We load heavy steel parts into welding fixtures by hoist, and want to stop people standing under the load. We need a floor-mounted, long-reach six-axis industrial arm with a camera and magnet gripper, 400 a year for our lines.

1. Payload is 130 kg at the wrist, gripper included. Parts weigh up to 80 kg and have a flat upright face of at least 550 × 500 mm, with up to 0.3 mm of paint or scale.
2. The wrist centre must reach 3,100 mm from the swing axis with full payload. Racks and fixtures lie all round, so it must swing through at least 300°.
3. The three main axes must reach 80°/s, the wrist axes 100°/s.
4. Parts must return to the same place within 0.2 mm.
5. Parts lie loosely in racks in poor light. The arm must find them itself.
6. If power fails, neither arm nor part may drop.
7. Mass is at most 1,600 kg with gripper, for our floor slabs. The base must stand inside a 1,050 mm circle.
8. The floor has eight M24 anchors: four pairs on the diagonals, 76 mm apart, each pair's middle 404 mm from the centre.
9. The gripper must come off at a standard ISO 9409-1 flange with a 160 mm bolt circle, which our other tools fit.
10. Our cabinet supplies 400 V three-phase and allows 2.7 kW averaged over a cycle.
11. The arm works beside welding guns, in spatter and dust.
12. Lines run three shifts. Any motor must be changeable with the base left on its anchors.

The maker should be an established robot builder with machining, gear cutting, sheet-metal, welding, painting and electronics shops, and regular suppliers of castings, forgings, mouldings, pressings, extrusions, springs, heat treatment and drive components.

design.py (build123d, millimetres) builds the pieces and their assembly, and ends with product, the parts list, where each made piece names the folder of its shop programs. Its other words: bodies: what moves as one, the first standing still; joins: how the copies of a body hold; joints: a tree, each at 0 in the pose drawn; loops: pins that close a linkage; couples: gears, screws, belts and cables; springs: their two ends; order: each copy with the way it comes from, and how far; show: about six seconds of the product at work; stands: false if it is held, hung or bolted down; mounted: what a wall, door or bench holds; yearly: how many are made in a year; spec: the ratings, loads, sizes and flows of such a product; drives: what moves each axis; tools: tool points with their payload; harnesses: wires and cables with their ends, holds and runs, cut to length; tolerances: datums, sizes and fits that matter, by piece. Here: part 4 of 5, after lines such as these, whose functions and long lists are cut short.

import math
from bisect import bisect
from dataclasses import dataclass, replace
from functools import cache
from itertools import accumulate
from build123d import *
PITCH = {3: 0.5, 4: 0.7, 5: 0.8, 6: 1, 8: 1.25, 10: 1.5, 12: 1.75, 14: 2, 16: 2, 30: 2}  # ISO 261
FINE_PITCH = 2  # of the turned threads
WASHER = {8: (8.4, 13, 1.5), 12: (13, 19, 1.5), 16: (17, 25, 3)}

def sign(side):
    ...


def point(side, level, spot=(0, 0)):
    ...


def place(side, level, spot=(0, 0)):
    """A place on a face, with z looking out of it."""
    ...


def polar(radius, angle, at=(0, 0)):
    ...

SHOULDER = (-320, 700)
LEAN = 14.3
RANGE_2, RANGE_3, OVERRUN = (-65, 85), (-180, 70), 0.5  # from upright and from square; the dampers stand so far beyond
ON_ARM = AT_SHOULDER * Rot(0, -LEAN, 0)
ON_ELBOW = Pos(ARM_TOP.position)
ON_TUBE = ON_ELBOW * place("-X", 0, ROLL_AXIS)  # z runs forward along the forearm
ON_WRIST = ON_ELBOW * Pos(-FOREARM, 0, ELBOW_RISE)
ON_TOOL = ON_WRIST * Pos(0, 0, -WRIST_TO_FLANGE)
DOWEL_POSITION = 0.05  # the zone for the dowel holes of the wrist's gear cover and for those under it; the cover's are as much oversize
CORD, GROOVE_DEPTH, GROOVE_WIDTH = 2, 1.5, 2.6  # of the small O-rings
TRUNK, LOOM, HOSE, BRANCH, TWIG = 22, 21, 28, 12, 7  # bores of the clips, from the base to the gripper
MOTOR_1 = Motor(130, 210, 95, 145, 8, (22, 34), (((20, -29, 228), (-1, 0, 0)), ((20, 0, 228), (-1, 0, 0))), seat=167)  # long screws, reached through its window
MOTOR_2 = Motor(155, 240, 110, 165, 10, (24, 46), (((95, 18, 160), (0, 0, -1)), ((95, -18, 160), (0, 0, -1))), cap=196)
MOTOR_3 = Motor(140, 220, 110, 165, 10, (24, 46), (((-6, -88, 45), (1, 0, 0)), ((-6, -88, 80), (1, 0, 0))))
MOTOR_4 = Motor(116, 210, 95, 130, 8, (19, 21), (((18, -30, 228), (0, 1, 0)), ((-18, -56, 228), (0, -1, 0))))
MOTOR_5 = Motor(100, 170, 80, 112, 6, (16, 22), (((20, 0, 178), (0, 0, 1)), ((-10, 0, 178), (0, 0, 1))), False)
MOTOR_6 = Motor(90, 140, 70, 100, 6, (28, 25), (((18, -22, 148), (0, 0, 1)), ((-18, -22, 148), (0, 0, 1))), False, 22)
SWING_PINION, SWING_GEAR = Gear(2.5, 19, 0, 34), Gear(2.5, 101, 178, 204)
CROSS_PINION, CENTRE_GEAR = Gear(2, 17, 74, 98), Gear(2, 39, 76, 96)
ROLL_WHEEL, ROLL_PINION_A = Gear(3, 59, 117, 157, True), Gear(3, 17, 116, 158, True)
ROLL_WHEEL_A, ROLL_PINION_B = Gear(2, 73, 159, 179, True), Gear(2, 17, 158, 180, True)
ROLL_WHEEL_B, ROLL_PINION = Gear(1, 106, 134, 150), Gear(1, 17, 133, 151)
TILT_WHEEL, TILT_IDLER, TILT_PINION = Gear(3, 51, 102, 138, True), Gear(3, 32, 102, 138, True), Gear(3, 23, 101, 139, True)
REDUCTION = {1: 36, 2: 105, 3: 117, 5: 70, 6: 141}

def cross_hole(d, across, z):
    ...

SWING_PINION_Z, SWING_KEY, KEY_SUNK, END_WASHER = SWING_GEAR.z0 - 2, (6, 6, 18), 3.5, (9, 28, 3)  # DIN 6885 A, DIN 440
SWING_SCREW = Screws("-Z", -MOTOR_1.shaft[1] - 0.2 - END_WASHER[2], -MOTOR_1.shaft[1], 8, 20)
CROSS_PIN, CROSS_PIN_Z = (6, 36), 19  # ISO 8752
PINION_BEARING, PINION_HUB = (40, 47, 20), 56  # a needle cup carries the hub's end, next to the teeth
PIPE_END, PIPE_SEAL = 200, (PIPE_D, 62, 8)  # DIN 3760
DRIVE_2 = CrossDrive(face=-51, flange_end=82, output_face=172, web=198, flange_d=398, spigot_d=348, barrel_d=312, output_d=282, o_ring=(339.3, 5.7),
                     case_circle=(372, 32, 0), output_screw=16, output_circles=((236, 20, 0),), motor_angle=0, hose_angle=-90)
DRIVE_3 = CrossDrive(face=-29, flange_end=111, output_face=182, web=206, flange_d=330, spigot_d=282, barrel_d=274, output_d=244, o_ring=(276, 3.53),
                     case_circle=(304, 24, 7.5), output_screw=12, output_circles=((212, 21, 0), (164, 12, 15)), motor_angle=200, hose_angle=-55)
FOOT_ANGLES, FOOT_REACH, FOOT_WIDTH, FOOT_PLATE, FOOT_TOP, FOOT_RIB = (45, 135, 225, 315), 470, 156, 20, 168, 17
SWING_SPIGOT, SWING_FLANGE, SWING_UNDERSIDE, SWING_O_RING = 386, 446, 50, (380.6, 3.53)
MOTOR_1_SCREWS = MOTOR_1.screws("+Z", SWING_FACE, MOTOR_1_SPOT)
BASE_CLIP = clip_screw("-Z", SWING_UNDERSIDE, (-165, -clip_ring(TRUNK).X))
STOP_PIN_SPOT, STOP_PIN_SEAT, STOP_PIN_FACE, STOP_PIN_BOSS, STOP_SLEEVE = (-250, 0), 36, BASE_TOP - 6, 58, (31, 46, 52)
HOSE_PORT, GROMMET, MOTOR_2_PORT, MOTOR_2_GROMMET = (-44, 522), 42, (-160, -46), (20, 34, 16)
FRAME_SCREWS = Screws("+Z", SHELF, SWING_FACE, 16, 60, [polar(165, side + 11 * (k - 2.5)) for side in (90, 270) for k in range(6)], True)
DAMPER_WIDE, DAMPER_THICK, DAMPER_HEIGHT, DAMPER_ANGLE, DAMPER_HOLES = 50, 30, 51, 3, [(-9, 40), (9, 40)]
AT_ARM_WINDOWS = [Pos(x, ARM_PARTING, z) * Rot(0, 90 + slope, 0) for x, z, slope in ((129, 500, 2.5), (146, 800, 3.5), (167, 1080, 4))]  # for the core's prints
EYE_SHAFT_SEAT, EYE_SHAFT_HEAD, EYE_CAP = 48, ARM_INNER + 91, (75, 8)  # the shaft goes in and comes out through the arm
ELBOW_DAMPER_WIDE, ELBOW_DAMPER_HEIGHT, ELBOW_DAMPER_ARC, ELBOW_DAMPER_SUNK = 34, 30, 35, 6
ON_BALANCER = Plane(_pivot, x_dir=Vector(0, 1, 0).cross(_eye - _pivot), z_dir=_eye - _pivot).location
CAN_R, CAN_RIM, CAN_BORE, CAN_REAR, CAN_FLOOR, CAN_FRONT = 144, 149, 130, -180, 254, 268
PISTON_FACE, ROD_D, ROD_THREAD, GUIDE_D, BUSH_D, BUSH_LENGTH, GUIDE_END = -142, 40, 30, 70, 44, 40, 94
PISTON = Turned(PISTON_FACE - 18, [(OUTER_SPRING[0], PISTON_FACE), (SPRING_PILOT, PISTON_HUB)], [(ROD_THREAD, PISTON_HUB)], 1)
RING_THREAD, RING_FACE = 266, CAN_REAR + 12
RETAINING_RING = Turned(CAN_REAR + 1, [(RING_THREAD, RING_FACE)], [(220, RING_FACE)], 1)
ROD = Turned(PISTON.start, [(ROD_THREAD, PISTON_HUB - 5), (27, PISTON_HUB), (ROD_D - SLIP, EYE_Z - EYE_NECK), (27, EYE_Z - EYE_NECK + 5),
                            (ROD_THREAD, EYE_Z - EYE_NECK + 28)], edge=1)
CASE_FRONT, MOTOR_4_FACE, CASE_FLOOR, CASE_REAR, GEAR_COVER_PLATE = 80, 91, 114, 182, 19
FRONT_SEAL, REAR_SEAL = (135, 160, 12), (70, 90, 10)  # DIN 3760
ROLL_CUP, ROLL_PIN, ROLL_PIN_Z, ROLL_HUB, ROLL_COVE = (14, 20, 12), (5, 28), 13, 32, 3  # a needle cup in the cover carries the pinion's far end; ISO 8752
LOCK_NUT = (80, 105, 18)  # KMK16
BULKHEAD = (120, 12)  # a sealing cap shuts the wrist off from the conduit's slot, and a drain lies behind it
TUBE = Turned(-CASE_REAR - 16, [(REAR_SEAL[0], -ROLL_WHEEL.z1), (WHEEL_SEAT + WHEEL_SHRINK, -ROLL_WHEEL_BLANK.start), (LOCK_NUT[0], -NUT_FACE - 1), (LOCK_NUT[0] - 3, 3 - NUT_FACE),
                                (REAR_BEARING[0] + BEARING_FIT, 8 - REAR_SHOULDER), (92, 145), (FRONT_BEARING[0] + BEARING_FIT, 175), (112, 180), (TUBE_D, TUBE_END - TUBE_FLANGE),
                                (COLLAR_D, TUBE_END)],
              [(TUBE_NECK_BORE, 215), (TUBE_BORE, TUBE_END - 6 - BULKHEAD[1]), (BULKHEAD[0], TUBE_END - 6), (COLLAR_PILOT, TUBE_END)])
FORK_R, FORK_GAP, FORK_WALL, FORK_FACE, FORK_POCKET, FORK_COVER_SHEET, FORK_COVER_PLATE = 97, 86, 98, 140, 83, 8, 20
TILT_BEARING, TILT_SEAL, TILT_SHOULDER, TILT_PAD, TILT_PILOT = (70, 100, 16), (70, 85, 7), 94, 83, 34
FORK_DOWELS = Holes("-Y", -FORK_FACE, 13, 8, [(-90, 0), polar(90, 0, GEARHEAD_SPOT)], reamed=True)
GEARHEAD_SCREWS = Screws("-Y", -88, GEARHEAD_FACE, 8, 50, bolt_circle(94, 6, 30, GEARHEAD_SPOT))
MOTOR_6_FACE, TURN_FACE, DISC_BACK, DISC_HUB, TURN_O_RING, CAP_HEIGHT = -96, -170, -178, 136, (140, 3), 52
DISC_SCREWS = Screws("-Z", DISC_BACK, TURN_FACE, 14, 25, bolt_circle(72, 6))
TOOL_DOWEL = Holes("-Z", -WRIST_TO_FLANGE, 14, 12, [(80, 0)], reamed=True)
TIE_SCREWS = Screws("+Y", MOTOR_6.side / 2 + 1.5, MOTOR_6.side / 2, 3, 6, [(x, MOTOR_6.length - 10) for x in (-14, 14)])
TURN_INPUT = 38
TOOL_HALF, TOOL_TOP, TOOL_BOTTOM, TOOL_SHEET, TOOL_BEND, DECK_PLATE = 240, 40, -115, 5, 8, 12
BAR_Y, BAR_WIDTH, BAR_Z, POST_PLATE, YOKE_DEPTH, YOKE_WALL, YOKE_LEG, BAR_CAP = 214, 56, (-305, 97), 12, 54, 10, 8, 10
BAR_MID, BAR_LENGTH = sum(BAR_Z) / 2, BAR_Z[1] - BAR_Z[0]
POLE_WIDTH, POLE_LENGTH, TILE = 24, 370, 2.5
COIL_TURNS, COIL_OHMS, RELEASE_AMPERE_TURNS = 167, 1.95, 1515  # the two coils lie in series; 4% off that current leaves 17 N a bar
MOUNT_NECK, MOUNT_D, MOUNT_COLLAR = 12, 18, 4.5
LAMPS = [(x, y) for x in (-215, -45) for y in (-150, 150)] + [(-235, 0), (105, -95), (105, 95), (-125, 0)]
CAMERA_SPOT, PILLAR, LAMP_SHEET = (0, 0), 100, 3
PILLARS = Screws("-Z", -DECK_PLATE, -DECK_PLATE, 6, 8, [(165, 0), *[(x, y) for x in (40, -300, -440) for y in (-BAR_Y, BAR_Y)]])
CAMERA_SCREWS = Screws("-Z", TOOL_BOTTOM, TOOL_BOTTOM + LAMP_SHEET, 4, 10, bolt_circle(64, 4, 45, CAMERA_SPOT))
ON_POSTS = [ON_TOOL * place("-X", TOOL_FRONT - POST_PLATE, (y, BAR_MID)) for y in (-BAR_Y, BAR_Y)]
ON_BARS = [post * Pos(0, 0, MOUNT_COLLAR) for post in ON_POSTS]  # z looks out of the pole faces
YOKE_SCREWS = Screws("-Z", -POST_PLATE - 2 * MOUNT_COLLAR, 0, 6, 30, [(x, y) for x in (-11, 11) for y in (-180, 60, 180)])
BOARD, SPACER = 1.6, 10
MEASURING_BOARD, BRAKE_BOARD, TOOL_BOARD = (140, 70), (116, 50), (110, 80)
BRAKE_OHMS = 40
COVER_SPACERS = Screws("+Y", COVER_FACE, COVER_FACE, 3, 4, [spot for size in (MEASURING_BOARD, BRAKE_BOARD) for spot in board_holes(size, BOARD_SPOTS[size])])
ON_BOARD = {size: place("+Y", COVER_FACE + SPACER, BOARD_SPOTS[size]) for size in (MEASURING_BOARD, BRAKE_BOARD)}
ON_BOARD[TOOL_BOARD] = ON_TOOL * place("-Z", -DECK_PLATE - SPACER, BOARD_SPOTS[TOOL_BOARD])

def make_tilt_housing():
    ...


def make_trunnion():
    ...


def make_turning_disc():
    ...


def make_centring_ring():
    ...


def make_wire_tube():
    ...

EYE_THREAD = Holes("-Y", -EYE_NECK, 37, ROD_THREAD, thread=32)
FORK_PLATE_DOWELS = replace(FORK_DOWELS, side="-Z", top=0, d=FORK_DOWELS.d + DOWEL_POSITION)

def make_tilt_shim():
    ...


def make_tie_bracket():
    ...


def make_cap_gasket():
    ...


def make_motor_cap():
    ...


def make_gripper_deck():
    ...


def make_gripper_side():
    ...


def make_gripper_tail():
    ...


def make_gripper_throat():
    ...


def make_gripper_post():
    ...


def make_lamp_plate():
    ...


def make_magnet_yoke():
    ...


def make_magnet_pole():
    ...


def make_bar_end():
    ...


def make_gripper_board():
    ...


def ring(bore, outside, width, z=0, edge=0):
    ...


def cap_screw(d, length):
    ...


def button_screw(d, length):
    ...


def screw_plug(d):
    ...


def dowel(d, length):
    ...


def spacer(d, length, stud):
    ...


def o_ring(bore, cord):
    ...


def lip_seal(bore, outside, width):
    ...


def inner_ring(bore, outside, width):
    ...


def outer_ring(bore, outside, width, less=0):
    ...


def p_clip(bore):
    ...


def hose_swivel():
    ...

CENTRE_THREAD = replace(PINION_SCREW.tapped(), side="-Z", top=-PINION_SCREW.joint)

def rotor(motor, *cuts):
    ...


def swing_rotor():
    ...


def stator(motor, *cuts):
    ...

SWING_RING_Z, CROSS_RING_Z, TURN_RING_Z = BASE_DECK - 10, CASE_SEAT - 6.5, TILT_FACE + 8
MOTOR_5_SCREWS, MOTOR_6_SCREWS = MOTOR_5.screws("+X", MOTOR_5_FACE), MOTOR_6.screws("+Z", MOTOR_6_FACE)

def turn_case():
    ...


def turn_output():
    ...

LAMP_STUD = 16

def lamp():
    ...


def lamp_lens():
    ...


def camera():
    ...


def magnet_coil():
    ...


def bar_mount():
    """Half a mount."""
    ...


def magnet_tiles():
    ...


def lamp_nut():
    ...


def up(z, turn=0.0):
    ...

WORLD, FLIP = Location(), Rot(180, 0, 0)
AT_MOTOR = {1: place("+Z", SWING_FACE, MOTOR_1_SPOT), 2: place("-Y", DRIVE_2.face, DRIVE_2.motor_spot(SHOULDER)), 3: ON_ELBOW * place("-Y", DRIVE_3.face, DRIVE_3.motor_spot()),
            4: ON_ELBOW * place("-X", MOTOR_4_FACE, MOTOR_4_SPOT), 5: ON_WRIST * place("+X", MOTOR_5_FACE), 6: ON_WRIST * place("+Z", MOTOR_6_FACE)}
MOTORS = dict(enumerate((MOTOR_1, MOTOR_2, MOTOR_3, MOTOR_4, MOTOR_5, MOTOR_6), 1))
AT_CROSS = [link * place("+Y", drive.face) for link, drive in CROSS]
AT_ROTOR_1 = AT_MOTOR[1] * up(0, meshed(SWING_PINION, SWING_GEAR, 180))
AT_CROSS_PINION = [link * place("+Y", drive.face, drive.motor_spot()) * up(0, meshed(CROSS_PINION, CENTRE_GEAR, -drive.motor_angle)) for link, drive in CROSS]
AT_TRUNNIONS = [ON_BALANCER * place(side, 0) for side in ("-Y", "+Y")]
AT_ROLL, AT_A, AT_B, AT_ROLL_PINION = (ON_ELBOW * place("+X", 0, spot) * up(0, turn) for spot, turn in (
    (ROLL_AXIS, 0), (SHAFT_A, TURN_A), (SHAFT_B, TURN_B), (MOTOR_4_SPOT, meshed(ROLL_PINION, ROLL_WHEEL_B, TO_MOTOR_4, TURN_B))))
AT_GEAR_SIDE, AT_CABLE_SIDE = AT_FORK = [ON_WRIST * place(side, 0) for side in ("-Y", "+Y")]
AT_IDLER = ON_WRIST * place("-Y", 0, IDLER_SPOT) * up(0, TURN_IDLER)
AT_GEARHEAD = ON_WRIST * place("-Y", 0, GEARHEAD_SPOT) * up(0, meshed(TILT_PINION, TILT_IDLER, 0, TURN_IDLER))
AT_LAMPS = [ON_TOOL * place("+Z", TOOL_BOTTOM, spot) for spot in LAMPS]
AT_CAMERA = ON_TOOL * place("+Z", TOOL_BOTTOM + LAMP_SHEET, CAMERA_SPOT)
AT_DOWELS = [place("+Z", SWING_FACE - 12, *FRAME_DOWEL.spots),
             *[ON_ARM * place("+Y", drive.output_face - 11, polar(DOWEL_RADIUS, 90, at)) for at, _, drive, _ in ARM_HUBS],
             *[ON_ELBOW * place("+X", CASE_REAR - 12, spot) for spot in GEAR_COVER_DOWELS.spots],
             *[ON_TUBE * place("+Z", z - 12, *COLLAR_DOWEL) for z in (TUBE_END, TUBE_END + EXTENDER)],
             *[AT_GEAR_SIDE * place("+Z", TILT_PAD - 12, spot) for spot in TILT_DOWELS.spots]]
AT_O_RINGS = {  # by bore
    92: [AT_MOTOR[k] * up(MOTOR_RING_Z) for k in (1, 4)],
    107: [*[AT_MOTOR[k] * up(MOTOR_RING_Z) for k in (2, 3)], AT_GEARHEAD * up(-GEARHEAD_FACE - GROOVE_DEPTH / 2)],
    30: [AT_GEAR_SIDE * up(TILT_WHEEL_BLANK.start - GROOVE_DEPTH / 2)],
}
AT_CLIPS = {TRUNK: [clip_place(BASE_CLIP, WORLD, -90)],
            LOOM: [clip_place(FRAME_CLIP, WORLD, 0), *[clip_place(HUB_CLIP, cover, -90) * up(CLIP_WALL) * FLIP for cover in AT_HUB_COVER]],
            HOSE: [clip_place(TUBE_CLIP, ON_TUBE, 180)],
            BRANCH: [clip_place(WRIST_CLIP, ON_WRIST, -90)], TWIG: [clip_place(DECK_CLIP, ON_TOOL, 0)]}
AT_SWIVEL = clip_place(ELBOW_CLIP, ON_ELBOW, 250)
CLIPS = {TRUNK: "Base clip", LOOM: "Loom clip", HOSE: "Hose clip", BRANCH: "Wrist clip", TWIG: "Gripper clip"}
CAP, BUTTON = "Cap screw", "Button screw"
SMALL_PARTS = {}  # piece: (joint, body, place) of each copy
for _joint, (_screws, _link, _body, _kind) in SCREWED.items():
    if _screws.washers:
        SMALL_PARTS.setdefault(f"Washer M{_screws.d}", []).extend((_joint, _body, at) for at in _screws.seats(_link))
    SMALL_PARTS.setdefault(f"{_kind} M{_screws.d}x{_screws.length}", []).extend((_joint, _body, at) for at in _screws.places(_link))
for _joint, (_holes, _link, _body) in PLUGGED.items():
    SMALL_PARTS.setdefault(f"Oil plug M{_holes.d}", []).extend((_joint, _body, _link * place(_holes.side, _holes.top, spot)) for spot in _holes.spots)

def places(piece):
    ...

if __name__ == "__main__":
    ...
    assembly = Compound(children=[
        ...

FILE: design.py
        AT_CABLE_SIDE * make_trunnion(),  # Trunnion-1
        AT_CABLE_SIDE * make_tilt_shim(),  # Tilt shim-1
        *[at * up(TILT_SHOULDER) * inner_ring(*TILT_BEARING) for at in AT_FORK],  # Tilt bearing inner
        *[at * up(TILT_SHOULDER) * outer_ring(*TILT_BEARING) for at in AT_FORK],  # Tilt bearing outer
        *[at * up(FORK_GAP) * lip_seal(*TILT_SEAL) for at in AT_FORK],  # Tilt seal
        ON_WRIST * make_tilt_housing(),  # Tilt housing-1
        ON_WRIST * make_motor_cap(),  # Motor cap-1
        ON_WRIST * make_cap_gasket(),  # Cap gasket-1
        ON_WRIST * turn_case(),  # Reducer 6 case-1
        ON_WRIST * turn_output(),  # Reducer 6 output-1
        AT_MOTOR[6] * ring(MOTOR_6.shaft[0], TURN_INPUT, 20, -26),  # Reducer 6 input-1
        ON_WRIST * up(TURN_RING_Z) * o_ring(*TURN_O_RING),  # O-ring axis 6-1
        ON_WRIST * make_wire_tube(),  # Wire tube-1
        ON_WRIST * make_turning_disc(),  # Turning disc-1
        AT_MOTOR[1] * stator(MOTOR_1),  # Motor 1 stator-1
        AT_ROTOR_1 * swing_rotor(),  # Motor 1 rotor-1
        AT_MOTOR[2] * stator(MOTOR_2),  # Motor 2 stator-1
        AT_CROSS_PINION[0] * FLIP * rotor(MOTOR_2, CENTRE_THREAD, cross_hole(CROSS_PIN[0], PINION_BEARING[0], -CROSS_PIN_Z)),  # Motor 2 rotor-1
        AT_MOTOR[3] * stator(MOTOR_3),  # Motor 3 stator-1
        AT_CROSS_PINION[1] * FLIP * rotor(MOTOR_3, CENTRE_THREAD, cross_hole(CROSS_PIN[0], PINION_BEARING[0], -CROSS_PIN_Z)),  # Motor 3 rotor-1
        AT_MOTOR[4] * stator(MOTOR_4),  # Motor 4 stator-1
        AT_ROLL_PINION * up(MOTOR_4_FACE) * FLIP * rotor(MOTOR_4, cross_hole(ROLL_PIN[0], ROLL_HUB, -ROLL_PIN_Z)),  # Motor 4 rotor-1
        AT_MOTOR[5] * stator(MOTOR_5),  # Motor 5 stator-1
        AT_MOTOR[5] * rotor(MOTOR_5),  # Motor 5 rotor-1
        AT_MOTOR[6] * stator(MOTOR_6, TIE_SCREWS.tapped()),  # Motor 6 stator-1
        AT_MOTOR[6] * rotor(MOTOR_6),  # Motor 6 rotor-1
        ON_TOOL * make_gripper_deck(),  # Gripper deck-1
        ON_TOOL * make_centring_ring(),  # Centring ring-1
        *[ON_TOOL * place("-Y", y) * make_gripper_side() for y in (TOOL_SHEET - TOOL_HALF, TOOL_HALF)],  # Gripper side
        ON_TOOL * make_gripper_tail(),  # Gripper tail-1
        ON_TOOL * make_gripper_throat(),  # Gripper throat-1
        *[post * make_gripper_post() for post in ON_POSTS],  # Gripper post
        *[post * place(side, -POST_PLATE / 2, spot) * bar_mount() for post in ON_POSTS for side in ("+Z", "-Z") for spot in YOKE_SCREWS.spots],  # Bar mount
        *[bar * make_magnet_yoke() for bar in ON_BARS],  # Magnet yoke
        *[bar * make_magnet_pole() for bar in ON_BARS],  # Magnet pole
        *[bar * magnet_tiles() for bar in ON_BARS],  # Magnet tiles
        *[bar * magnet_coil() for bar in ON_BARS],  # Magnet coil
        *[bar * place("-Y", y) * make_bar_end() for bar in ON_BARS for y in (-BAR_LENGTH / 2, BAR_LENGTH / 2 + BAR_CAP)],  # Bar end
        ON_BOARD[TOOL_BOARD] * make_gripper_board(),  # Gripper board-1
        *[at * spacer(6, PILLAR, PILLARS.length) for at in PILLARS.seats(ON_TOOL)],  # Pillar
        ON_TOOL * make_lamp_plate(),  # Lamp plate-1
        *[at * lamp() for at in AT_LAMPS],  # Lamp
        *[at * lamp_lens() for at in AT_LAMPS],  # Lamp lens
        *[at * up(LAMP_SHEET) * lamp_nut() for at in AT_LAMPS],  # Lamp nut
        AT_CAMERA * camera(),  # Camera-1
        AT_MOTOR[6] * make_tie_bracket(),  # Tie bracket-1
        *[at * p_clip(TRUNK) for at in AT_CLIPS[TRUNK]],  # Base clip
        *[at * p_clip(LOOM) for at in AT_CLIPS[LOOM]],  # Loom clip
        *[at * p_clip(HOSE) for at in AT_CLIPS[HOSE]],  # Hose clip
        AT_SWIVEL * hose_swivel(),  # Hose swivel-1
        *[at * p_clip(BRANCH) for at in AT_CLIPS[BRANCH]],  # Wrist clip
        *[at * p_clip(TWIG) for at in AT_CLIPS[TWIG]],  # Gripper clip
        *[at * dowel(10, 24) for at in AT_DOWELS],  # Dowel
        *[ON_WRIST * place("-Y", 12 - FORK_FACE, spot) * dowel(FORK_DOWELS.d, 24) for spot in FORK_DOWELS.spots],  # Cover dowel
        ON_TOOL * place("+Z", -12, *TOOL_DOWEL.spots) * dowel(TOOL_DOWEL.d, 24),  # Tool dowel-1
        *[at * o_ring(30, CORD) for at in AT_O_RINGS[30]],  # O-ring 30x2
        *[at * o_ring(92, CORD) for at in AT_O_RINGS[92]],  # O-ring 92x2
        *[at * o_ring(107, CORD) for at in AT_O_RINGS[107]],  # O-ring 107x2
        *[at * button_screw(5, 12) for at in places("Button screw M5x12")],  # Button screw M5x12
        *[at * button_screw(5, 16) for at in places("Button screw M5x16")],  # Button screw M5x16
        *[at * button_screw(5, 30) for at in places("Button screw M5x30")],  # Button screw M5x30
        *[at * button_screw(6, 8) for at in places("Button screw M6x8")],  # Button screw M6x8
        *[at * button_screw(6, 10) for at in places("Button screw M6x10")],  # Button screw M6x10
        *[at * button_screw(6, 16) for at in places("Button screw M6x16")],  # Button screw M6x16
        *[at * button_screw(8, 10) for at in places("Button screw M8x10")],  # Button screw M8x10
        *[at * cap_screw(3, 6) for at in places("Cap screw M3x6")],  # Cap screw M3x6
        *[at * cap_screw(4, 8) for at in places("Cap screw M4x8")],  # Cap screw M4x8
        *[at * cap_screw(4, 10) for at in places("Cap screw M4x10")],  # Cap screw M4x10
        *[at * cap_screw(4, 20) for at in places("Cap screw M4x20")],  # Cap screw M4x20
        *[at * cap_screw(5, 20) for at in places("Cap screw M5x20")],  # Cap screw M5x20
        *[at * cap_screw(5, 35) for at in places("Cap screw M5x35")],  # Cap screw M5x35
        *[at * cap_screw(6, 10) for at in places("Cap screw M6x10")],  # Cap screw M6x10
        *[at * cap_screw(6, 25) for at in places("Cap screw M6x25")],  # Cap screw M6x25
        *[at * cap_screw(6, 30) for at in places("Cap screw M6x30")],  # Cap screw M6x30
        *[at * cap_screw(8, 20) for at in places("Cap screw M8x20")],  # Cap screw M8x20
        *[at * cap_screw(8, 25) for at in places("Cap screw M8x25")],  # Cap screw M8x25
        *[at * cap_screw(8, 40) for at in places("Cap screw M8x40")],  # Cap screw M8x40
        *[at * cap_screw(8, 50) for at in places("Cap screw M8x50")],  # Cap screw M8x50
        *[at * cap_screw(8, 180) for at in places("Cap screw M8x180")],  # Cap screw M8x180
        *[at * cap_screw(10, 25) for at in places("Cap screw M10x25")],  # Cap screw M10x25
        *[at * cap_screw(12, 30) for at in places("Cap screw M12x30")],  # Cap screw M12x30
        *[at * cap_screw(12, 35) for at in places("Cap screw M12x35")],  # Cap screw M12x35
        *[at * cap_screw(12, 50) for at in places("Cap screw M12x50")],  # Cap screw M12x50
        *[at * cap_screw(12, 60) for at in places("Cap screw M12x60")],  # Cap screw M12x60
        *[at * cap_screw(12, 80) for at in places("Cap screw M12x80")],  # Cap screw M12x80
        *[at * cap_screw(14, 25) for at in places("Cap screw M14x25")],  # Cap screw M14x25
        *[at * cap_screw(16, 50) for at in places("Cap screw M16x50")],  # Cap screw M16x50
        *[at * cap_screw(16, 60) for at in places("Cap screw M16x60")],  # Cap screw M16x60
        *[at * screw_plug(8) for at in places("Oil plug M8")],  # Oil plug M8
        *[at * screw_plug(10) for at in places("Oil plug M10")],  # Oil plug M10
        *[at * screw_plug(16) for at in places("Oil plug M16")],  # Oil plug M16
        *[at * ring(*WASHER[8]) for at in places("Washer M8")],  # Washer M8
        *[at * ring(*WASHER[12]) for at in places("Washer M12")],  # Washer M12
        *[at * ring(*WASHER[16]) for at in places("Washer M16")],  # Washer M16
    ])

# ---------------------------------------------------------------- product


def copies(piece, *numbers):
    return [f"{piece}-{number}" for number in numbers]


def run(piece, count):
    return copies(piece, *range(1, count + 1))


def singles(names):
    return [f"{name}-1" for name in names.split(", ")]


def numbers(vector):
    return [round(value, 4) for value in vector]


def spot_on(link, *xyz):
    return numbers((link * Pos(*xyz)).position)


def way_on(link, *xyz):
    return numbers((link * Pos(*xyz)).position - link.position)


def female(*holes):
    return [{"male": False, "d": h.d, "pitch": PITCH[h.d], "from": numbers(point(h.side, h.top, spot)), "to": numbers(point(h.side, h.top - sign(h.side) * h.thread, spot))}
            for h in holes for spot in h.spots]


def thread(male, d, pitch, z0, z1):
    return {"male": male, "d": d, "pitch": pitch, "from": [0, 0, z0], "to": [0, 0, z1]}


ORANGE, BLUE, YELLOW, BLACK = "#c8744c paint", "#26269a paint", "#cdb63e paint", "blackened steel"
IRON, GEAR_STEEL, ALLOY, MILD = "ductile iron", "case-hardening steel 16MnCr5", "alloy steel 42CrMo4", "mild steel S235"
MADE = [
    (IRON, ORANGE, "Base, Frame, Lower arm, Balancer housing, Elbow housing, Forearm tube, Extender, Wrist fork, Tilt housing"),
    (GEAR_STEEL, "steel", "Swing pinion, Cross pinion, Centre gear, Roll wheel, Roll shaft A, Roll wheel A, Roll shaft B, Roll wheel B, Roll pinion, Tilt wheel, Tilt idler, Tilt pinion"),
    (ALLOY, "steel", "Stop pin, Eye shaft, Idler pin, Trunnion, Turning disc"),
    (ALLOY, "chrome", "Pull rod"),
    (ALLOY, ORANGE, "Stop block, Cradle pin, Rod eye"),
    (IRON, ORANGE, "Guide sleeve"),
    (MILD, ORANGE, "Frame cover, Shoulder cover, Hub cover, Guard plate, End cover"),
    (MILD, "dark grey paint", "Connector plate"),
    (MILD, "steel", "Centre pipe, Piston, Retaining ring"),
    (MILD, "#cdb63e passivated zinc steel", "Magnet yoke, Magnet pole"),
    ("stainless steel 304", "stainless steel", "Wire tube, Tie bracket, Tilt shim, Centring ring"),
    ("spring steel", BLACK, "Outer spring, Middle spring, Inner spring, Core spring"),
    ("aluminium 6061-T6", ORANGE, "Gear cover, Wrist gear cover, Wrist cable cover"),
    ("aluminium 5052-H32", BLUE, "Gripper deck, Gripper side, Gripper tail, Gripper throat, Gripper post, Lamp plate, Bar end"),
    ("rubber NBR", "black rubber", "Connector gasket, Cover gasket, Core plug, Wrist gasket, Cap gasket, Hood gasket"),
    ("PA12", ORANGE, "Motor cap"),
    ("PA12", "black plastic", "Hose hood"),
    ("FR4", "green plastic", "Measuring board, Brake board, Gripper board"),
]
PIECES = {name: {"folder": name.lower().replace(" ", "_"), "material": material, "finish": finish} for material, finish, names in MADE for name in names.split(", ")}
PIECES["Pull rod"]["threads"] = [thread(True, ROD_THREAD, FINE_PITCH, ROD.start, ROD.outside[0][1]), thread(True, ROD_THREAD, FINE_PITCH, ROD.outside[-2][1], ROD.outside[-1][1])]
PIECES["Forearm tube"]["threads"] = [thread(True, LOCK_NUT[0], FINE_PITCH, TUBE.outside[1][1], TUBE.outside[2][1])]
PIECES["Piston"]["threads"] = [thread(False, ROD_THREAD, FINE_PITCH, PISTON.start, PISTON.inside[0][1])]
PIECES["Retaining ring"]["threads"] = [thread(True, RING_THREAD, FINE_PITCH, RETAINING_RING.start, RING_FACE)]
PIECES["Balancer housing"]["threads"] = [thread(False, RING_THREAD, FINE_PITCH, CAN_REAR, RING_FACE)]
PIECES["Rod eye"]["threads"] = female(EYE_THREAD)


def buy(name, what, material="steel", finish=None, **more):
    PIECES[name] = {"bought": what, "material": material, "finish": finish or material, **more}


MOTOR_DATA = {1: (18, 4.2, 9, 15), 2: (35, 7.5, 18, 25), 3: (24, 5.6, 12, 18), 4: (11.5, 2.8, 6, 10), 5: (7.5, 2.1, 4.5, 6.5), 6: (6.5, 1.6, 3.5, 4.5)}  # N m, kW, A, kg
for _k, (_torque, _kw, _amps, _kg) in MOTOR_DATA.items():
    _name = f"AC servo motor 400 V {_kw} kW {_torque} Nm at stall, frame {MOTORS[_k].side}, with resolver and 24 V holding brake"
    buy(f"Motor {_k} stator", _name, "aluminium", ORANGE, grams=750 * _kg, threads=female(TIE_SCREWS.tapped()) if _k == 6 else [])
    buy(f"Motor {_k} rotor", _name, grams=250 * _kg, threads=female(SWING_SCREW.tapped() if _k == 1 else CENTRE_THREAD) if _k < 4 else [])
for _k, _name, _kg, _case, _output in (
        (1, "hollow cycloidal reducer 3136 Nm with centre gear, pipe and motor flange", (38, 72, 10), [BASE_CLIP], [FRAME_SCREWS, MOTOR_1_SCREWS]),
        (2, "hollow cycloidal reducer 7000 Nm, splined input", (40, 53, 0.6), [], [DRIVE_2.output_screws()]),
        (3, "hollow cycloidal reducer 4900 Nm, splined input", (25, 35, 0.6), [], [DRIVE_3.output_screws()]),
        (5, "right-angle planetary gearbox 480 Nm, frame 120, splined shaft", (8.5, 1.1, 0.09), [GEARHEAD_SCREWS, MOTOR_5_SCREWS], []),
        (6, "hollow cycloidal reducer 700 Nm with motor flange", (7, 3.2, 0.065), [MOTOR_6_SCREWS], [DISC_SCREWS])):
    for _part, _mass, _screws in zip(("case", "output", "input"), _kg, (_case, _output, [])):
        buy(f"Reducer {_k} {_part}", f"{_name}, {REDUCTION[_k]}:1", "steel", "steel" if _part == "input" else ORANGE, grams=1000 * _mass,
            threads=female(*[screws.tapped() for screws in _screws]))
for _piece, _name in (("Eye bearing", "spherical plain bearing GE35 UK-2RS 35x55x25, PTFE-lined and sealed"), ("Bearing A", "cylindrical roller bearing NJ205 25x52x15"),
                      ("Bearing B", "cylindrical roller bearing NJ204 20x47x14"), ("Front bearing", "taper roller bearing 32920 100x140x25"),
                      ("Rear bearing", "taper roller bearing 32916 80x110x20"), ("Idler bearing", "needle roller bearing NA6907 C3 35x55x36"),
                      ("Tilt bearing", "angular contact ball bearing 71914 70x100x16"), ("Pinion bearing", "cylindrical roller bearing NJ1008 40x68x15")):
    buy(f"{_piece} inner", _name)
    buy(f"{_piece} outer", _name)
for _k, _size in ((1, SWING_O_RING), (2, DRIVE_2.o_ring), (3, DRIVE_3.o_ring), (6, TURN_O_RING)):
    PIECES[f"O-ring axis {_k}"] = {"bought": "ORING {}x{}".format(*_size)}
for _bore in AT_O_RINGS:
    PIECES[f"O-ring {_bore}x{CORD}"] = {"bought": f"ORING {_bore}x{CORD}"}
for _piece, _size in (("Pipe seal", PIPE_SEAL), ("Front seal", FRONT_SEAL), ("Rear seal", REAR_SEAL), ("Tilt seal", TILT_SEAL)):
    buy(_piece, "shaft seal DIN 3760 {}x{}x{}".format(*_size), "rubber NBR", "black rubber")
for _piece in SMALL_PARTS:
    _kind, _size = _piece.rsplit(" ", 1)
    if _kind == "Washer":
        buy(_piece, "hardened washer {}x{}x{}".format(*WASHER[int(_size[1:])]), finish=BLACK)
    elif _kind == "Oil plug":
        PIECES[_piece] = {"bought": f"ISO4026 {_size}x{_size[1:]}", "finish": ORANGE}
    else:  # cap screws are class 12.9
        PIECES[_piece] = {"bought": f"{'ISO4762' if _kind == CAP else 'ISO7380'} {_size}", "finish": BLACK if _kind == CAP else ORANGE}
buy("Floor bolt", "foundation bolt M24 with washer, drawn down to the floor", finish=BLACK)
buy("Power socket", "modular heavy-duty connector, size 16B, 500 V: 28 contacts of 16 A, 4 of 40 A, and earth", "aluminium", "dark grey paint", grams=180)
buy("Signal socket", "M23 flange socket, 12 contacts, 160 V 8 A", "brass", "dark grey paint", grams=45)
buy("Battery", "lithium battery pack 3.6 V 2.6 Ah in holder, with leads", "ABS", "black plastic", grams=35)
buy("Board spacer", "hexagon spacer M3x10, male and female", "brass", threads=[thread(True, 3, 0.5, 0, -COVER_SPACERS.length), thread(False, 3, 0.5, SPACER, SPACER - 7.5)])
buy("Pillar", "hexagon spacer M6x100, male and female", finish="zinc steel", threads=[thread(True, 6, 1, 0, -PILLARS.length), thread(False, 6, 1, PILLAR, PILLAR - 15)])
buy("Hose grommet", f"split cable grommet {GROMMET}/{TRUNK}", "rubber NBR", "black rubber")
buy("Motor grommet", "split cable grommet {1}/{0}".format(*MOTOR_2_GROMMET), "rubber NBR", "black rubber")
buy("Hose strap", "hose strap 16 wide, with eye and buckle", "rubber EPDM", "black rubber")
buy("Hose swivel", f"conduit holder {HOSE} with swivel ring", "PA6", "black plastic")
for _bore, _piece in CLIPS.items():
    buy(_piece, f"cushioned P-clip DIN 3016, {_bore}", finish=BLACK)
buy("Damper", f"polyurethane stop buffer {DAMPER_WIDE}x53x{DAMPER_THICK}, 55 Shore D, bonded to a steel angle", "TPU", "black rubber", grams=180)
buy("Elbow damper", f"polyurethane stop buffer {ELBOW_DAMPER_WIDE}x{ELBOW_DAMPER_HEIGHT}x60, curved, 65 Shore D, bonded to a steel heel", "TPU", "black rubber", grams=160)
buy("Swing key", "parallel key DIN 6885 A {}x{}x{}".format(*SWING_KEY))
buy("End washer", "washer DIN 440 {}x{}x{}".format(*END_WASHER))
buy("Cross pin", "spring pin ISO 8752 {}x{}".format(*CROSS_PIN), "spring steel", BLACK)
buy("Roll pin", "spring pin ISO 8752 {}x{}".format(*ROLL_PIN), "spring steel", BLACK)
buy("Roll cup", "drawn cup needle bearing HK1412 {}x{}x{}".format(*ROLL_CUP), grams=11)
buy("Bulkhead cap", "sealing cap {}x{}".format(*BULKHEAD), "rubber NBR", "black rubber")
buy("Stop sleeve", "buffer sleeve {}x{}x{}".format(*STOP_SLEEVE), "rubber NBR", "black rubber")
buy("Needle cup", "drawn cup needle bearing HK4020 40x47x20", grams=55)
buy("Rod bush", "PTFE-lined dry bush 40x44x40", "bronze")
buy("Cradle bush", "PTFE-lined flanged dry bush 40x44x16", "bronze")
buy("Eye cap", "sealing cap {}x{}".format(*EYE_CAP), "rubber NBR", ORANGE)
buy("Lock nut", "slotted nut KMK16 M80x2 with locking insert", threads=[thread(False, LOCK_NUT[0], FINE_PITCH, 0, LOCK_NUT[2])])
buy("Magnet tiles", f"NdFeB N42H magnet tiles {POLE_WIDTH}x10x{TILE}", grams=165)
buy("Magnet coil", f"potted coil 18 V {COIL_OHMS} ohm, {COIL_TURNS} turns of 1.25 wire, 10 % duty, with reed contact and leads", "copper", YELLOW, grams=1600)

buy("Bar mount", f"flanged rubber mount {MOUNT_D}/{MOUNT_NECK} for M6, 70 Shore A, with bonded steel sleeve and face washer", "rubber NBR", "black rubber", grams=5)
buy("Lamp", "LED spot lamp 24 V 3 W, 96 across, with leads", "aluminium", BLUE, grams=130, threads=[thread(True, 16, 1.5, 0, LAMP_STUD)])
buy("Lamp lens", PIECES["Lamp"]["bought"], "acrylic", "#8088d8 plastic", grams=10)
buy("Camera", "machine vision camera 24 V 4 W with lens, M12 power and M8 Ethernet", "aluminium", "black paint", grams=320, threads=female(replace(CAMERA_SCREWS.tapped(), top=0)))
buy("Lamp nut", "thin hexagon nut M16x1.5", finish="zinc steel", threads=[thread(False, 16, 1.5, 0, 8)])
for _piece, _size in (("Dowel", "10x24"), ("Cover dowel", "8x24"), ("Tool dowel", "12x24")):
    PIECES[_piece] = {"bought": f"ISO2338 {_size}"}

BODIES = {
    "base": singles("Base, Connector gasket, Connector plate, Power socket, Reducer 1 case, O-ring axis 1, Stop pin, Stop sleeve, Base clip") + run("Floor bolt", 8) + run("Signal socket", 2),
    "frame": singles("Frame, Reducer 1 output, Motor 1 stator, Motor 2 stator, Reducer 2 case, O-ring axis 2, Centre pipe, Frame cover, Cover gasket, Measuring board, Brake board, Battery, "
                     "Core plug, Needle cup, Hose grommet, Motor grommet, Loom clip, Dowel, O-ring 92x2, O-ring 107x2") + run("Board spacer", 8) + run("Cradle pin", 2) + run("Damper", 2),
    "lower arm": singles("Lower arm, Reducer 2 output, Reducer 3 output, Eye shaft, Eye bearing inner, Eye cap, Shoulder cover, Hub cover") + run("Pipe seal", 2)
    + copies("Core plug", 2, 3, 4) + run("Elbow damper", 2) + copies("Loom clip", 2, 3) + copies("Dowel", 2, 3),
    "balancer": singles("Balancer housing, End cover, Retaining ring, Guide sleeve, Outer spring, Middle spring, Inner spring, Core spring") + run("Rod bush", 2) + run("Cradle bush", 2),
    "balancer rod": singles("Pull rod, Piston, Rod eye, Eye bearing outer"),
    "elbow housing": singles("Elbow housing, Gear cover, Guard plate, Stop block, Reducer 3 case, O-ring axis 3, Motor 3 stator, Motor 4 stator, Front bearing outer, "
                             "Rear bearing outer, Front seal, Rear seal, Roll cup") + run("Bearing A outer", 2) + run("Bearing B outer", 2) + copies("Dowel", 4, 5)
    + ["Centre pipe-2", "Needle cup-2", "Hose swivel-1", "O-ring 92x2-2", "O-ring 107x2-2"],
    "forearm": singles("Forearm tube, Extender, Wrist fork, Roll wheel, Lock nut, Front bearing inner, Rear bearing inner, Hose strap, Hose hood, Wrist gear cover, "
                       "Wrist cable cover, Reducer 5 case, Motor 5 stator, Idler pin, Idler bearing inner, Wrist clip, Bulkhead cap, Hood gasket") + run("Wrist gasket", 2)
    + run("Tilt bearing outer", 2) + run("Pinion bearing outer", 2) + run("Tilt seal", 2) + run("Cover dowel", 2) + copies("Dowel", 6, 7) + ["Hose clip-1", "O-ring 107x2-3"],
    "tilt housing": singles("Tilt housing, Tilt wheel, Trunnion, Motor cap, Cap gasket, Reducer 6 case, O-ring axis 6, Motor 6 stator, Tie bracket, Tilt shim, O-ring 30x2")
    + run("Tilt bearing inner", 2) + copies("Dowel", 8, 9, 10, 11),
    "gripper": singles("Turning disc, Reducer 6 output, Wire tube, Centring ring, Gripper deck, Gripper tail, Gripper throat, Gripper board, Lamp plate, Camera, Tool dowel, Gripper clip")
    + [copy for piece in ("Gripper side", "Gripper post", "Magnet yoke", "Magnet pole", "Magnet tiles", "Magnet coil") for copy in run(piece, 2)]
    + [copy for piece in ("Lamp", "Lamp lens", "Lamp nut") for copy in run(piece, len(LAMPS))] + run("Bar end", 4) + run("Pillar", len(PILLARS.spots))
    + copies("Board spacer", 9, 10, 11, 12) + run("Bar mount", 4 * len(YOKE_SCREWS.spots)),
    "input 1": singles("Reducer 1 input"),
    "rotor 1": singles("Motor 1 rotor, Swing pinion, Swing key, End washer"),
    "input 2": singles("Reducer 2 input, Centre gear"),
    "rotor 2": singles("Motor 2 rotor, Cross pinion, Cross pin"),
    "input 3": ["Reducer 3 input-1", "Centre gear-2"],
    "rotor 3": ["Motor 3 rotor-1", "Cross pinion-2", "Cross pin-2"],
    "shaft 4a": singles("Roll shaft A, Roll wheel A") + run("Bearing A inner", 2),
    "shaft 4b": singles("Roll shaft B, Roll wheel B") + run("Bearing B inner", 2),
    "rotor 4": singles("Motor 4 rotor, Roll pinion, Roll pin"),
    "idler 5": singles("Tilt idler, Idler bearing outer"),
    "output 5": singles("Reducer 5 output, Tilt pinion") + run("Pinion bearing inner", 2),
    "rotor 5": singles("Motor 5 rotor, Reducer 5 input"),
    "rotor 6": singles("Motor 6 rotor, Reducer 6 input"),
}
for _piece, _copies in SMALL_PARTS.items():
    for _k, (_, _body, _) in enumerate(_copies, 1):
        BODIES[_body].append(f"{_piece}-{_k}")

PRESSED = [
    ("Swing pinion-1", "Motor 1 rotor-1"), ("Cross pinion-1", "Motor 2 rotor-1"), ("Cross pinion-2", "Motor 3 rotor-1"), ("Roll pinion-1", "Motor 4 rotor-1"),
    ("Swing key-1", "Motor 1 rotor-1"), ("Cross pin-1", "Cross pinion-1"), ("Cross pin-2", "Cross pinion-2"), ("Roll pin-1", "Roll pinion-1"),
    ("Roll cup-1", "Gear cover-1"), ("Bulkhead cap-1", "Forearm tube-1"),
    ("Reducer 5 input-1", "Motor 5 rotor-1"), ("Reducer 6 input-1", "Motor 6 rotor-1"), ("Centre gear-1", "Reducer 2 input-1"), ("Centre gear-2", "Reducer 3 input-1"),
    ("Centre pipe-1", "Frame-1"), ("Centre pipe-2", "Elbow housing-1"), ("Hose grommet-1", "Frame-1"), ("Motor grommet-1", "Frame-1"), ("Stop pin-1", "Base-1"),
    ("Pipe seal-1", "Reducer 2 output-1"), ("Pipe seal-2", "Reducer 3 output-1"), ("Eye cap-1", "Lower arm-1"), ("Tool dowel-1", "Turning disc-1"),
    ("Eye shaft-1", "Lower arm-1"), ("Eye bearing inner-1", "Eye shaft-1"), ("Eye bearing outer-1", "Rod eye-1"), ("Stop sleeve-1", "Stop pin-1"),
    ("Needle cup-1", "Frame-1"), ("Needle cup-2", "Elbow housing-1"), ("Roll wheel-1", "Forearm tube-1"),
    ("Pinion bearing outer-1", "Wrist fork-1"), ("Pinion bearing outer-2", "Wrist gear cover-1"), *zip(run("Core plug", 4), ["Frame-1"] + 3 * ["Lower arm-1"]),
    ("Roll wheel A-1", "Roll shaft A-1"), ("Roll wheel B-1", "Roll shaft B-1"), ("Front seal-1", "Elbow housing-1"), ("Rear seal-1", "Gear cover-1"),
    ("Tilt pinion-1", "Reducer 5 output-1"), ("Idler pin-1", "Wrist fork-1"), ("Idler bearing outer-1", "Tilt idler-1"),
    ("Tilt bearing inner-1", "Tilt wheel-1"), ("Tilt bearing inner-2", "Trunnion-1"),
    *[(f"{end} bearing {part}-1", seat) for end in ("Front", "Rear") for part, seat in (("inner", "Forearm tube-1"), ("outer", "Elbow housing-1"))],
    *[(f"Bearing {shaft} outer-{k}", seat) for shaft in "AB" for k, seat in ((1, "Elbow housing-1"), (2, "Gear cover-1"))],
    *[(f"{piece}-{k}", seat) for k in (1, 2) for piece, seat in (
        ("Bearing A inner", "Roll shaft A-1"), ("Bearing B inner", "Roll shaft B-1"), ("Cradle pin", "Frame-1"), ("Cradle bush", "Balancer housing-1"),
        ("Rod bush", "Guide sleeve-1"), ("Tilt bearing outer", "Wrist fork-1"), ("Tilt seal", "Wrist fork-1"), ("Cover dowel", "Wrist fork-1"),
        ("Pinion bearing inner", "Tilt pinion-1"))],
    *zip(run("Dowel", 11), singles("Reducer 1 output, Reducer 2 output, Reducer 3 output, Elbow housing, Elbow housing, Forearm tube, Extender") + 4 * ["Tilt housing-1"]),
]
WELDED = [  # TIG, before painting
    *[(piece, "Gripper deck-1") for piece in ("Gripper tail-1", "Gripper throat-1", *run("Gripper side", 2), *run("Gripper post", 2))],
    *[(f"Gripper side-{k}", piece) for k in (1, 2) for piece in ("Gripper tail-1", f"Gripper post-{k}")], *[(post, "Gripper throat-1") for post in run("Gripper post", 2)],
]
GLUED = [("Wire tube-1", "Reducer 6 output-1"), ("Cover gasket-1", "Frame cover-1"), ("Centring ring-1", "Gripper deck-1"),
         *[(f"Magnet coil-{k}", f"Magnet yoke-{k}") for k in (1, 2)]]
STRAPPED = [("Hose strap-1", "Extender-1")]  # drawn tight by its buckle, not knotted
TOLERANCES = {piece: {"features": [{"at": numbers(point(holes.side, holes.top + holes.depth / 2, spot)), "position": DOWEL_POSITION} for spot in holes.spots]}
              for piece, holes in (("Wrist fork", FORK_DOWELS), ("Wrist gear cover", FORK_PLATE_DOWELS))}


def hinge(name, on, moves, at, *ends):
    return {"name": name, "type": "hinge", "on": on, "moves": moves, "at": spot_on(at, 0, 0, 0), "axis": way_on(at, 0, 0, 1), **({"range": list(ends)} if ends else {})}


JOINTS = [
    hinge("axis 1", "base", "frame", up(130), -170, 170),
    hinge("axis 2", "frame", "lower arm", place("-Y", 110, SHOULDER), *[end - LEAN for end in RANGE_2]),
    hinge("axis 3", "lower arm", "elbow housing", ON_ELBOW * place("-Y", 125), *[end + LEAN for end in RANGE_3]),
    hinge("axis 4", "elbow housing", "forearm", ON_TUBE, -300, 300),
    # The arm's own range. With this gripper the controller keeps axis 5 within 85 degrees of straight, or 100 downward while axis 6 is within 40 of a whole turn.
    hinge("axis 5", "forearm", "tilt housing", AT_GEAR_SIDE, -120 - 90, 120 - 90),
    hinge("axis 6", "tilt housing", "gripper", ON_WRIST * place("-Z", -150), -360, 360),
    hinge("balancer rock", "frame", "balancer", AT_TRUNNIONS[0]),
    {**hinge("balancer stroke", "balancer", "balancer rod", ON_BALANCER * up(GUIDE_END)), "type": "slide", "range": [-7, 199]},
    *[hinge(body, on, body, at) for body, on, at in (
        ("input 1", "frame", up(140)), ("rotor 1", "frame", AT_MOTOR[1]), ("input 2", "frame", AT_CROSS[0] * up(140)), ("rotor 2", "frame", AT_MOTOR[2] * FLIP),
        ("input 3", "elbow housing", AT_CROSS[1] * up(140)), ("rotor 3", "elbow housing", AT_MOTOR[3] * FLIP), ("shaft 4a", "elbow housing", AT_A * up(CASE_FLOOR) * FLIP),
        ("shaft 4b", "elbow housing", AT_B * up(CASE_FLOOR) * FLIP), ("rotor 4", "elbow housing", AT_MOTOR[4]), ("idler 5", "forearm", AT_IDLER * up(116)),
        ("output 5", "forearm", AT_GEARHEAD * up(60)), ("rotor 5", "forearm", AT_MOTOR[5]), ("rotor 6", "tilt housing", AT_MOTOR[6] * FLIP))],
]


def geared(follows, drive, pinion, wheel, *between):
    return {"follows": follows, "drive": drive, "ratio": -wheel.teeth / pinion.teeth, "between": list(between)}


def reduced(follows, drive, k, way=1):
    return {"follows": follows, "drive": drive, "ratio": way * REDUCTION[k], "between": [f"Reducer {k} input-1", f"Reducer {k} output-1"], "unit": True}


COUPLES = [
    reduced("input 1", "axis 1", 1), geared("rotor 1", "input 1", SWING_PINION, SWING_GEAR, "Swing pinion-1", "Reducer 1 input-1"),
    reduced("input 2", "axis 2", 2, -1), geared("rotor 2", "input 2", CROSS_PINION, CENTRE_GEAR, "Cross pinion-1", "Centre gear-1"),
    reduced("input 3", "axis 3", 3), geared("rotor 3", "input 3", CROSS_PINION, CENTRE_GEAR, "Cross pinion-2", "Centre gear-2"),
    geared("shaft 4a", "axis 4", ROLL_PINION_A, ROLL_WHEEL, "Roll shaft A-1", "Roll wheel-1"),
    geared("shaft 4b", "shaft 4a", ROLL_PINION_B, ROLL_WHEEL_A, "Roll shaft B-1", "Roll wheel A-1"),
    geared("rotor 4", "shaft 4b", ROLL_PINION, ROLL_WHEEL_B, "Roll pinion-1", "Roll wheel B-1"),
    geared("idler 5", "axis 5", TILT_IDLER, TILT_WHEEL, "Tilt idler-1", "Tilt wheel-1"),
    geared("output 5", "idler 5", TILT_PINION, TILT_IDLER, "Tilt pinion-1", "Tilt idler-1"),
    reduced("rotor 5", "output 5", 5), reduced("rotor 6", "axis 6", 6),
]
# Rated is what the motor gives through its gearing, less losses, within the reducer's rating. The balancer adds up to 7,000 N m on axis 2.
# With the gripper and a 92 kg part on its poles, gravity leaves at most 6,950 N m to axis 2, 4,300 to axis 3 and 600 to axis 6.
DRIVES = [{"joint": f"axis {k}", "by": [f"Motor {k} stator-1", f"Motor {k} rotor-1"], "rated": rated, "peak": peak, "speed": speed, "brake": True}
          for k, (rated, peak, speed) in enumerate(((2900, 7800, 100), (7000, 17500, 90), (4900, 12250, 90), (1000, 2000, 170), (980, 1700, 120), (700, 1400, 190)), 1)]

# ---------------------------------------------------------------- order of assembly

LEFT, RIGHT, ABOVE, BELOW, AHEAD, BEHIND = [0, -1, 0], [0, 1, 0], [0, 0, 1], [0, 0, -1], [-1, 0, 0], [1, 0, 0]
EYE_END, COVER_END = way_on(ON_BALANCER, 0, 0, 1), way_on(ON_BALANCER, 0, 0, -1)


def put(what, way=None, travel=150):
    names = [name if name[0] == "@" or name.rpartition("-")[2].isdigit() else f"{name}-1" for name in (what.split(", ") if isinstance(what, str) else what)]
    return {"put": names, **({"from": way, "travel": travel} if way else {})}


def fasten(*joints, travel=90):
    """The steps that put in the washers, then the screws or plugs, of these joints."""
    steps = []
    for joint in joints:
        for piece in sorted(SMALL_PARTS, key=lambda name: not name.startswith("Washer")):
            mine = {k: at for k, (name, _, at) in enumerate(SMALL_PARTS[piece], 1) if name == joint}
            steps += [put(copies(piece, *mine), way_on(mine[min(mine)], 0, 0, 1), travel)] if mine else []
    return steps


def fasten_collar(joint):
    """Between two collars the washers and screws come in from above and from below."""
    steps = []
    for step in fasten(joint):
        piece = step["put"][0].rpartition("-")[0]
        for way in (1, -1):
            half = [name for name in step["put"] if way * (places(piece)[int(name.rpartition("-")[2]) - 1].position.Z - ON_TUBE.position.Z) > 0]
            steps.append({"put": half, "path": [[70 * v for v in step["from"]], [0, 0, 220 * way]]})
    return steps


def aside(name, way, travel, *steps):
    return [{"group": name, "steps": list(steps)}, put(f"@{name}", way, travel)]


def bearing(piece, number=1):
    return f"{piece} inner-{number}, {piece} outer-{number}"


def reducer(k):
    return f"Reducer {k} case, Reducer {k} output, Reducer {k} input"


def motor(k):
    return f"Motor {k} stator, Motor {k} rotor"


def motor_steps(k, way, o_ring_copy, *on_its_shaft):
    return [*aside(f"motor {k}", way, 130, put(motor(k)), put(o_ring_copy, [-v for v in way]), *on_its_shaft, *fasten(f"pinion {k}")),
            *fasten(f"motor {k}", travel=MOTORS[k].seat + 28)]


def crosswise(copy, shaft):
    return put(copy, way_on(shaft, 1, 0, 0), 50)


def magnet_steps(k):
    count = len(YOKE_SCREWS.spots)
    mounts = run("Bar mount", 2 * k * count)[-2 * count:]
    return [put(mounts[:count], AHEAD, 20), put(mounts[count:], BEHIND, 20),
            *aside(f"bar {k}", AHEAD, 60, put(f"Magnet yoke-{k}"), put(f"Magnet coil-{k}", AHEAD), put(f"Magnet tiles-{k}", AHEAD), put(f"Magnet pole-{k}", AHEAD),
                   *fasten(f"pole {k}"), put(f"Bar end-{2 * k - 1}", ABOVE), put(f"Bar end-{2 * k}", BELOW), *fasten(f"bar top {k}", f"bar foot {k}")),
            *fasten(f"yoke {k}", travel=40)]


ORDER = [
    put("Base"), *fasten("earth"),
    *aside("reducer 1", ABOVE, 200, put(reducer(1)), put("O-ring axis 1", BELOW), put("Base clip", BELOW), *fasten("base clip")), *fasten("case 1"),
    put("Stop pin", ABOVE), put("Stop sleeve", ABOVE), put("Dowel-1", ABOVE),
    *motor_steps(1, ABOVE, "O-ring 92x2-1", crosswise("Swing key", AT_ROTOR_1), put("Swing pinion", BELOW), put("End washer", BELOW)),
    put("Frame", ABOVE, 320), *fasten("output 1"), put("Centre pipe-1", RIGHT), put("Loom clip-1", LEFT), *fasten("frame clip"),
    put("Hose grommet", BEHIND, 40), put("Motor grommet", ABOVE, 20),
    *aside("reducer 2", RIGHT, 220, put(reducer(2)), put("Centre gear-1", LEFT), put("O-ring axis 2", LEFT), put("Dowel-2", RIGHT)), *fasten("case 2", "oil 2"),
    put("Pipe seal-1", RIGHT), put(run("Damper", 2), RIGHT), *fasten("damper 2"), put("Needle cup-1", LEFT),
    *motor_steps(2, LEFT, "O-ring 107x2-1", put("Cross pinion-1", RIGHT), crosswise("Cross pin-1", AT_CROSS_PINION[0])),
    *aside("balancer", way_on(ON_BALANCER, 1, 0, 0), 260,
           put("Balancer housing"), put("Cradle bush-1", LEFT), put("Cradle bush-2", RIGHT),
           *aside("guide", EYE_END, 220, put("Guide sleeve"), put("Rod bush-1", COVER_END), put("Rod bush-2", EYE_END)), *fasten("guide"),
           *[put(f"{which} spring", COVER_END, 440) for which in ("Outer", "Middle", "Inner", "Core")], *aside("rod", COVER_END, 560, put("Pull rod"), put("Piston", COVER_END)),
           put("Retaining ring", COVER_END), put("End cover", COVER_END), *fasten("end cover"), *aside("eye", EYE_END, 60, put("Rod eye"), put(bearing("Eye bearing"), RIGHT))),
    put("Cradle pin-1", LEFT), put("Cradle pin-2", RIGHT), *fasten("cradle 1", "cradle 2"),
    *aside("lower arm", RIGHT, 200, put("Lower arm"), put(run("Elbow damper", 2), LEFT), *fasten("damper 3", "dress")), *fasten("output 2"),
    put("Eye shaft", RIGHT, 200), *fasten("eye shaft"), put("Eye cap", RIGHT), *fasten("jack"),
    *aside("upper arm", LEFT, 200,
           put("Elbow housing"), *fasten("case", "oil 3"), put("Centre pipe-2", RIGHT),
           *aside("reducer 3", RIGHT, 220, put(reducer(3)), put("Centre gear-2", LEFT), put("O-ring axis 3", LEFT), put("Dowel-3", RIGHT)), *fasten("case 3"),
           put("Pipe seal-2", RIGHT), put("Stop block", RIGHT), *fasten("stop block"), put("Hose swivel-1", LEFT), *fasten("elbow clip"),
           put(bearing("Front bearing"), AHEAD), put("Front seal", AHEAD), put("Guard plate", AHEAD), *fasten("guard"), put("Forearm tube", AHEAD, 420),
           put(bearing("Rear bearing"), BEHIND), put(bearing("Bearing A"), BEHIND), put(bearing("Bearing B"), BEHIND),
           put("Lock nut", BEHIND), put("Roll wheel", BEHIND),
           *aside("shaft 4b", BEHIND, 100, put("Roll shaft B"), put("Roll wheel B", AHEAD)),
           *aside("shaft 4a", BEHIND, 100, put("Roll shaft A"), put("Roll wheel A", BEHIND), put(bearing("Bearing A", 2), BEHIND)),
           put(bearing("Bearing B", 2), BEHIND), put(copies("Dowel", 4, 5), BEHIND),
           *aside("gear cover", BEHIND, 100, put("Gear cover"), put("Rear seal", AHEAD), put("Roll cup", AHEAD)), *fasten("gear cover", "oil 4", "nut port"),
           *motor_steps(4, AHEAD, "O-ring 92x2-2", put("Roll pinion", BEHIND), crosswise("Roll pin", AT_ROLL_PINION)), put("Needle cup-2", LEFT),
           *motor_steps(3, LEFT, "O-ring 107x2-2", put("Cross pinion-2", RIGHT), crosswise("Cross pin-2", AT_CROSS_PINION[1])),
           put("Hose clip-1", RIGHT), *fasten("tube clip")),
    *fasten("output 3"), put("Bulkhead cap", AHEAD), put("Dowel-6", AHEAD), put("Extender", AHEAD), *fasten_collar("extender"), put("Dowel-7", AHEAD),
    *aside("wrist", AHEAD, 100,
           put("Wrist fork"), *fasten("fork", "neck"), *aside("gearhead", RIGHT, 300, put(reducer(5)), put("O-ring 107x2-3", LEFT)), *fasten("gearhead"),
           put(bearing("Pinion bearing"), LEFT), put("Tilt pinion", LEFT), put(motor(5), BEHIND, 280), *fasten("motor 5", travel=260),
           put("Tilt seal-1", LEFT), put("Tilt seal-2", RIGHT), put(bearing("Tilt bearing"), LEFT), put(bearing("Tilt bearing", 2), RIGHT),
           put("Tilt housing", AHEAD, 220), put("O-ring 30x2", LEFT), put(copies("Dowel", 8, 9, 10, 11), LEFT), put("Tilt wheel", LEFT), *fasten("tilt wheel"),
           put("Tilt shim", RIGHT), put("Trunnion", RIGHT), *fasten("trunnion"),
           *aside("idler", LEFT, 80, put("Tilt idler"), put(bearing("Idler bearing"), LEFT)), put("Idler pin", LEFT, 80), put(bearing("Pinion bearing", 2), LEFT),
           put(run("Cover dowel", 2), LEFT), put("Wrist gasket-1", LEFT), put("Wrist gear cover", LEFT), *fasten("fork cover 1", "oil 5"), put("Wrist clip", RIGHT), *fasten("wrist clip"),
           *aside("axis 6", BELOW, 260, put(reducer(6)), put("O-ring axis 6", ABOVE), put("Wire tube", ABOVE), put(motor(6), ABOVE, 200), *fasten("motor 6"),
                  put("Tie bracket", RIGHT), *fasten("tie bracket")), *fasten("case 6"),
           put("Turning disc", BELOW), *fasten("disc"), put("Tool dowel", BELOW)),
    *fasten_collar("wrist"), put("Hood gasket", ABOVE), put("Hose hood", ABOVE), *fasten("hood"), {"put": ["Hose strap-1"], "in_place": "tied"},
    *aside("gripper", BELOW, 150,
           put("Gripper deck"), put("Gripper throat", BELOW), put("Gripper tail", BEHIND), put("Gripper side-1", LEFT), put("Gripper side-2", RIGHT), put(run("Gripper post", 2), AHEAD),
           put("Centring ring", ABOVE), *magnet_steps(1), *magnet_steps(2), put(copies("Board spacer", 9, 10, 11, 12), BELOW), put("Gripper board", BELOW), *fasten("tool board"),
           put(run("Pillar", len(PILLARS.spots)), BELOW), put("Gripper clip-1", BELOW), *fasten("deck clip")),
    *fasten("tool"),
    put("Connector gasket", AHEAD),
    *aside("connector plate", AHEAD, 80, put("Connector plate"), put("Power socket", AHEAD), put(run("Signal socket", 2), AHEAD), *fasten("power socket", "signal sockets")),
    *fasten("panel"),
    *[step for k, cover in enumerate(("Shoulder cover", "Hub cover"), 1)
      for step in (put(cover, RIGHT), *fasten(f"hub cover {k}"), put(f"Loom clip-{k + 1}", RIGHT), *fasten(f"hub clip {k}"))],
    *aside("frame cover", LEFT, 80, put("Frame cover"), put("Cover gasket", RIGHT), put(run("Board spacer", 8), RIGHT), put("Measuring board, Brake board, Battery", RIGHT),
           *fasten("frame boards", "battery")),
    *fasten("frame cover"), put("Cap gasket", ABOVE), put("Motor cap", ABOVE), *fasten("cap"),
    put("Wrist gasket-2", RIGHT), put("Wrist cable cover", RIGHT), *fasten("fork cover 2", "wrist dress"),
    put("Core plug-1", RIGHT, 20), *[put(f"Core plug-{k}", way_on(ON_ARM * at, 0, 0, 1), 20) for k, at in enumerate(AT_ARM_WINDOWS, 2)],
    {"group": "lamp plate", "steps": [put("Lamp plate"), *[put(f"Lamp-{k}, Lamp lens-{k}", BELOW) for k in range(1, len(LAMPS) + 1)],
                                      put(run("Lamp nut", len(LAMPS)), ABOVE), put("Camera", ABOVE), *fasten("camera")]},
    {"put": ["@lamp plate"], "path": [[0, 0, -6], [10, 0, 0], [0, 0, -220]]},
    *fasten("lamp plate"),
    *[{"put": copies("Floor bolt", 2 * k - 1, 2 * k), "path": [[0, 0, 150], numbers([*polar(300, angle), 0])]} for k, angle in enumerate(FOOT_ANGLES, 1)],
]

# ---------------------------------------------------------------- wiring
# All supplies come from the controller's cabinet and are fused there. Its stop circuit opens the motor contactors and drops RELEASE, so that every brake closes.
# Every wire of the arm's harness is insulated for 600 V, and every screen is earthed at both ends.
#   Six inverter outputs, 400 V, 3.5 to 18 A: U, V, W and earth of motor 2 on the Power socket's 40 A module, of the other five on pins 1-20. The earth contact earths the base.
#   Brakes, 24 V 3.6 A, fuse 5 A: Power socket 21-23 to Brake board J1; J2 to the six brakes. MANUAL, which feeds the buttons, is live only by the cabinet's key switch.
#   Letting go, 48 V for one second, fuse 6.3 A slow, from a two-channel safe output: Power socket 24-25 to Gripper board J1, which holds 9.1 A in the coils on J2-J3.
#   Tool supply, 24 V 1.2 A, fuse 2 A: Signal socket 2 to Gripper board J13; J4 to the camera, J5-J12 to the lamps. HELD comes back when both bars carry the part's flux.
#   Camera, 100BASE-TX on two twisted pairs: Signal socket 2 to its D-coded socket.
#   Measuring supply, 24 V 0.3 A, and RS-485: Signal socket 1 to Measuring board J1; J2-J3 to the six resolvers, three twisted pairs each; J4 to the 3.6 V battery.
# The arm's harness ends in plugs behind the wrist's cable cover. The wrist's own harness goes on from there; its three tool plugs pass the wire tube one after another.


def end(link, at, out, on, by, **words):
    return {"on": on, "by": by, "at": spot_on(link, *at), "out": way_on(link, *out), **words}


def hold(link, at, along, **words):
    return {"at": spot_on(link, *at), "along": way_on(link, *along), **words}


def led(link, *points):
    return [spot_on(link, *spot) for spot in points]


def covered(cover, *via):
    return {"via": list(via), "cover": cover}


def thin(size, colour):
    return f"{size} mm2 flex PTFE 600 V {colour}"


def resolver_cores(k):
    nets = [f"{pair}_{leg}" for pair in ("EXC", f"SIN{k}", f"COS{k}") for leg in "PN"] + ["SCREEN"]
    return list(zip(nets, ("red", "black", "yellow", "blue", "green", "white", "screen")))


def resolver_cable(k, start, pins):
    return {"kind": "6x0.08 screened robot cable", "d": 4.3, "from": start, "to": f"resolver {k}",
            "cores": [[net, str(first), str(pin), colour, 0.03] for pin, (first, (net, colour)) in enumerate(zip(pins, resolver_cores(k)), 1)]}


def board_pins(k):
    """The measuring board's plug for a resolver, and its four pairs of pins."""
    first = 4 * ((k - 1) % 3) + 1
    return "resolvers 1-3" if k < 4 else "resolvers 4-6", [first + pair + row for pair in range(4) for row in (0, 12)]


def motor_wires(k):
    """Net, wire and amps at pins 1 to 6 of a motor's plug."""
    amps = MOTOR_DATA[k][2]
    size = 4 if amps > 10 else 2.5 if amps > 6 else 1
    kind = "flex PTFE" if amps > 14 else "flex"
    return [*[(f"{phase}{k}", f"{size} mm2 {kind} 600 V {colour}", amps) for phase, colour in zip("UVW", ("brown", "black", "grey"))], ("PE", thin(size, "green-yellow"), 0),
            (f"BRAKE{k}", thin(0.5, "red"), 24 / BRAKE_OHMS), ("GND", thin(0.5, "blue"), 24 / BRAKE_OHMS)]


def motor_sources(k):
    module, before = ("power 40 A", 0) if k == 2 else ("power", 4 * (1, 3, 4, 5, 6).index(k))
    return [*[f"{module}.{before + pin}" for pin in (1, 2, 3, 4)], f"brakes.{k}", f"brakes.{k + 6}"]


OPEN_PLUGS = ("Mini-Fit 2x3", "Micro-Fit 2x4")
MOTOR_ENDS = {f"{name} {k}": end(AT_MOTOR[k], mouth, out, f"Motor {k} stator-1", plug, row=way_on(AT_MOTOR[k], out[2] + out[1], out[0], 0))
              for k, servo in MOTORS.items() for name, (mouth, out), plug in zip(("motor", "resolver"), servo.sockets, ("M23 6", "M17 7") if servo.sealed else OPEN_PLUGS)}
PAIRS_ROW = (55, -8)  # side by side on the back of the gearhead, behind the cable cover
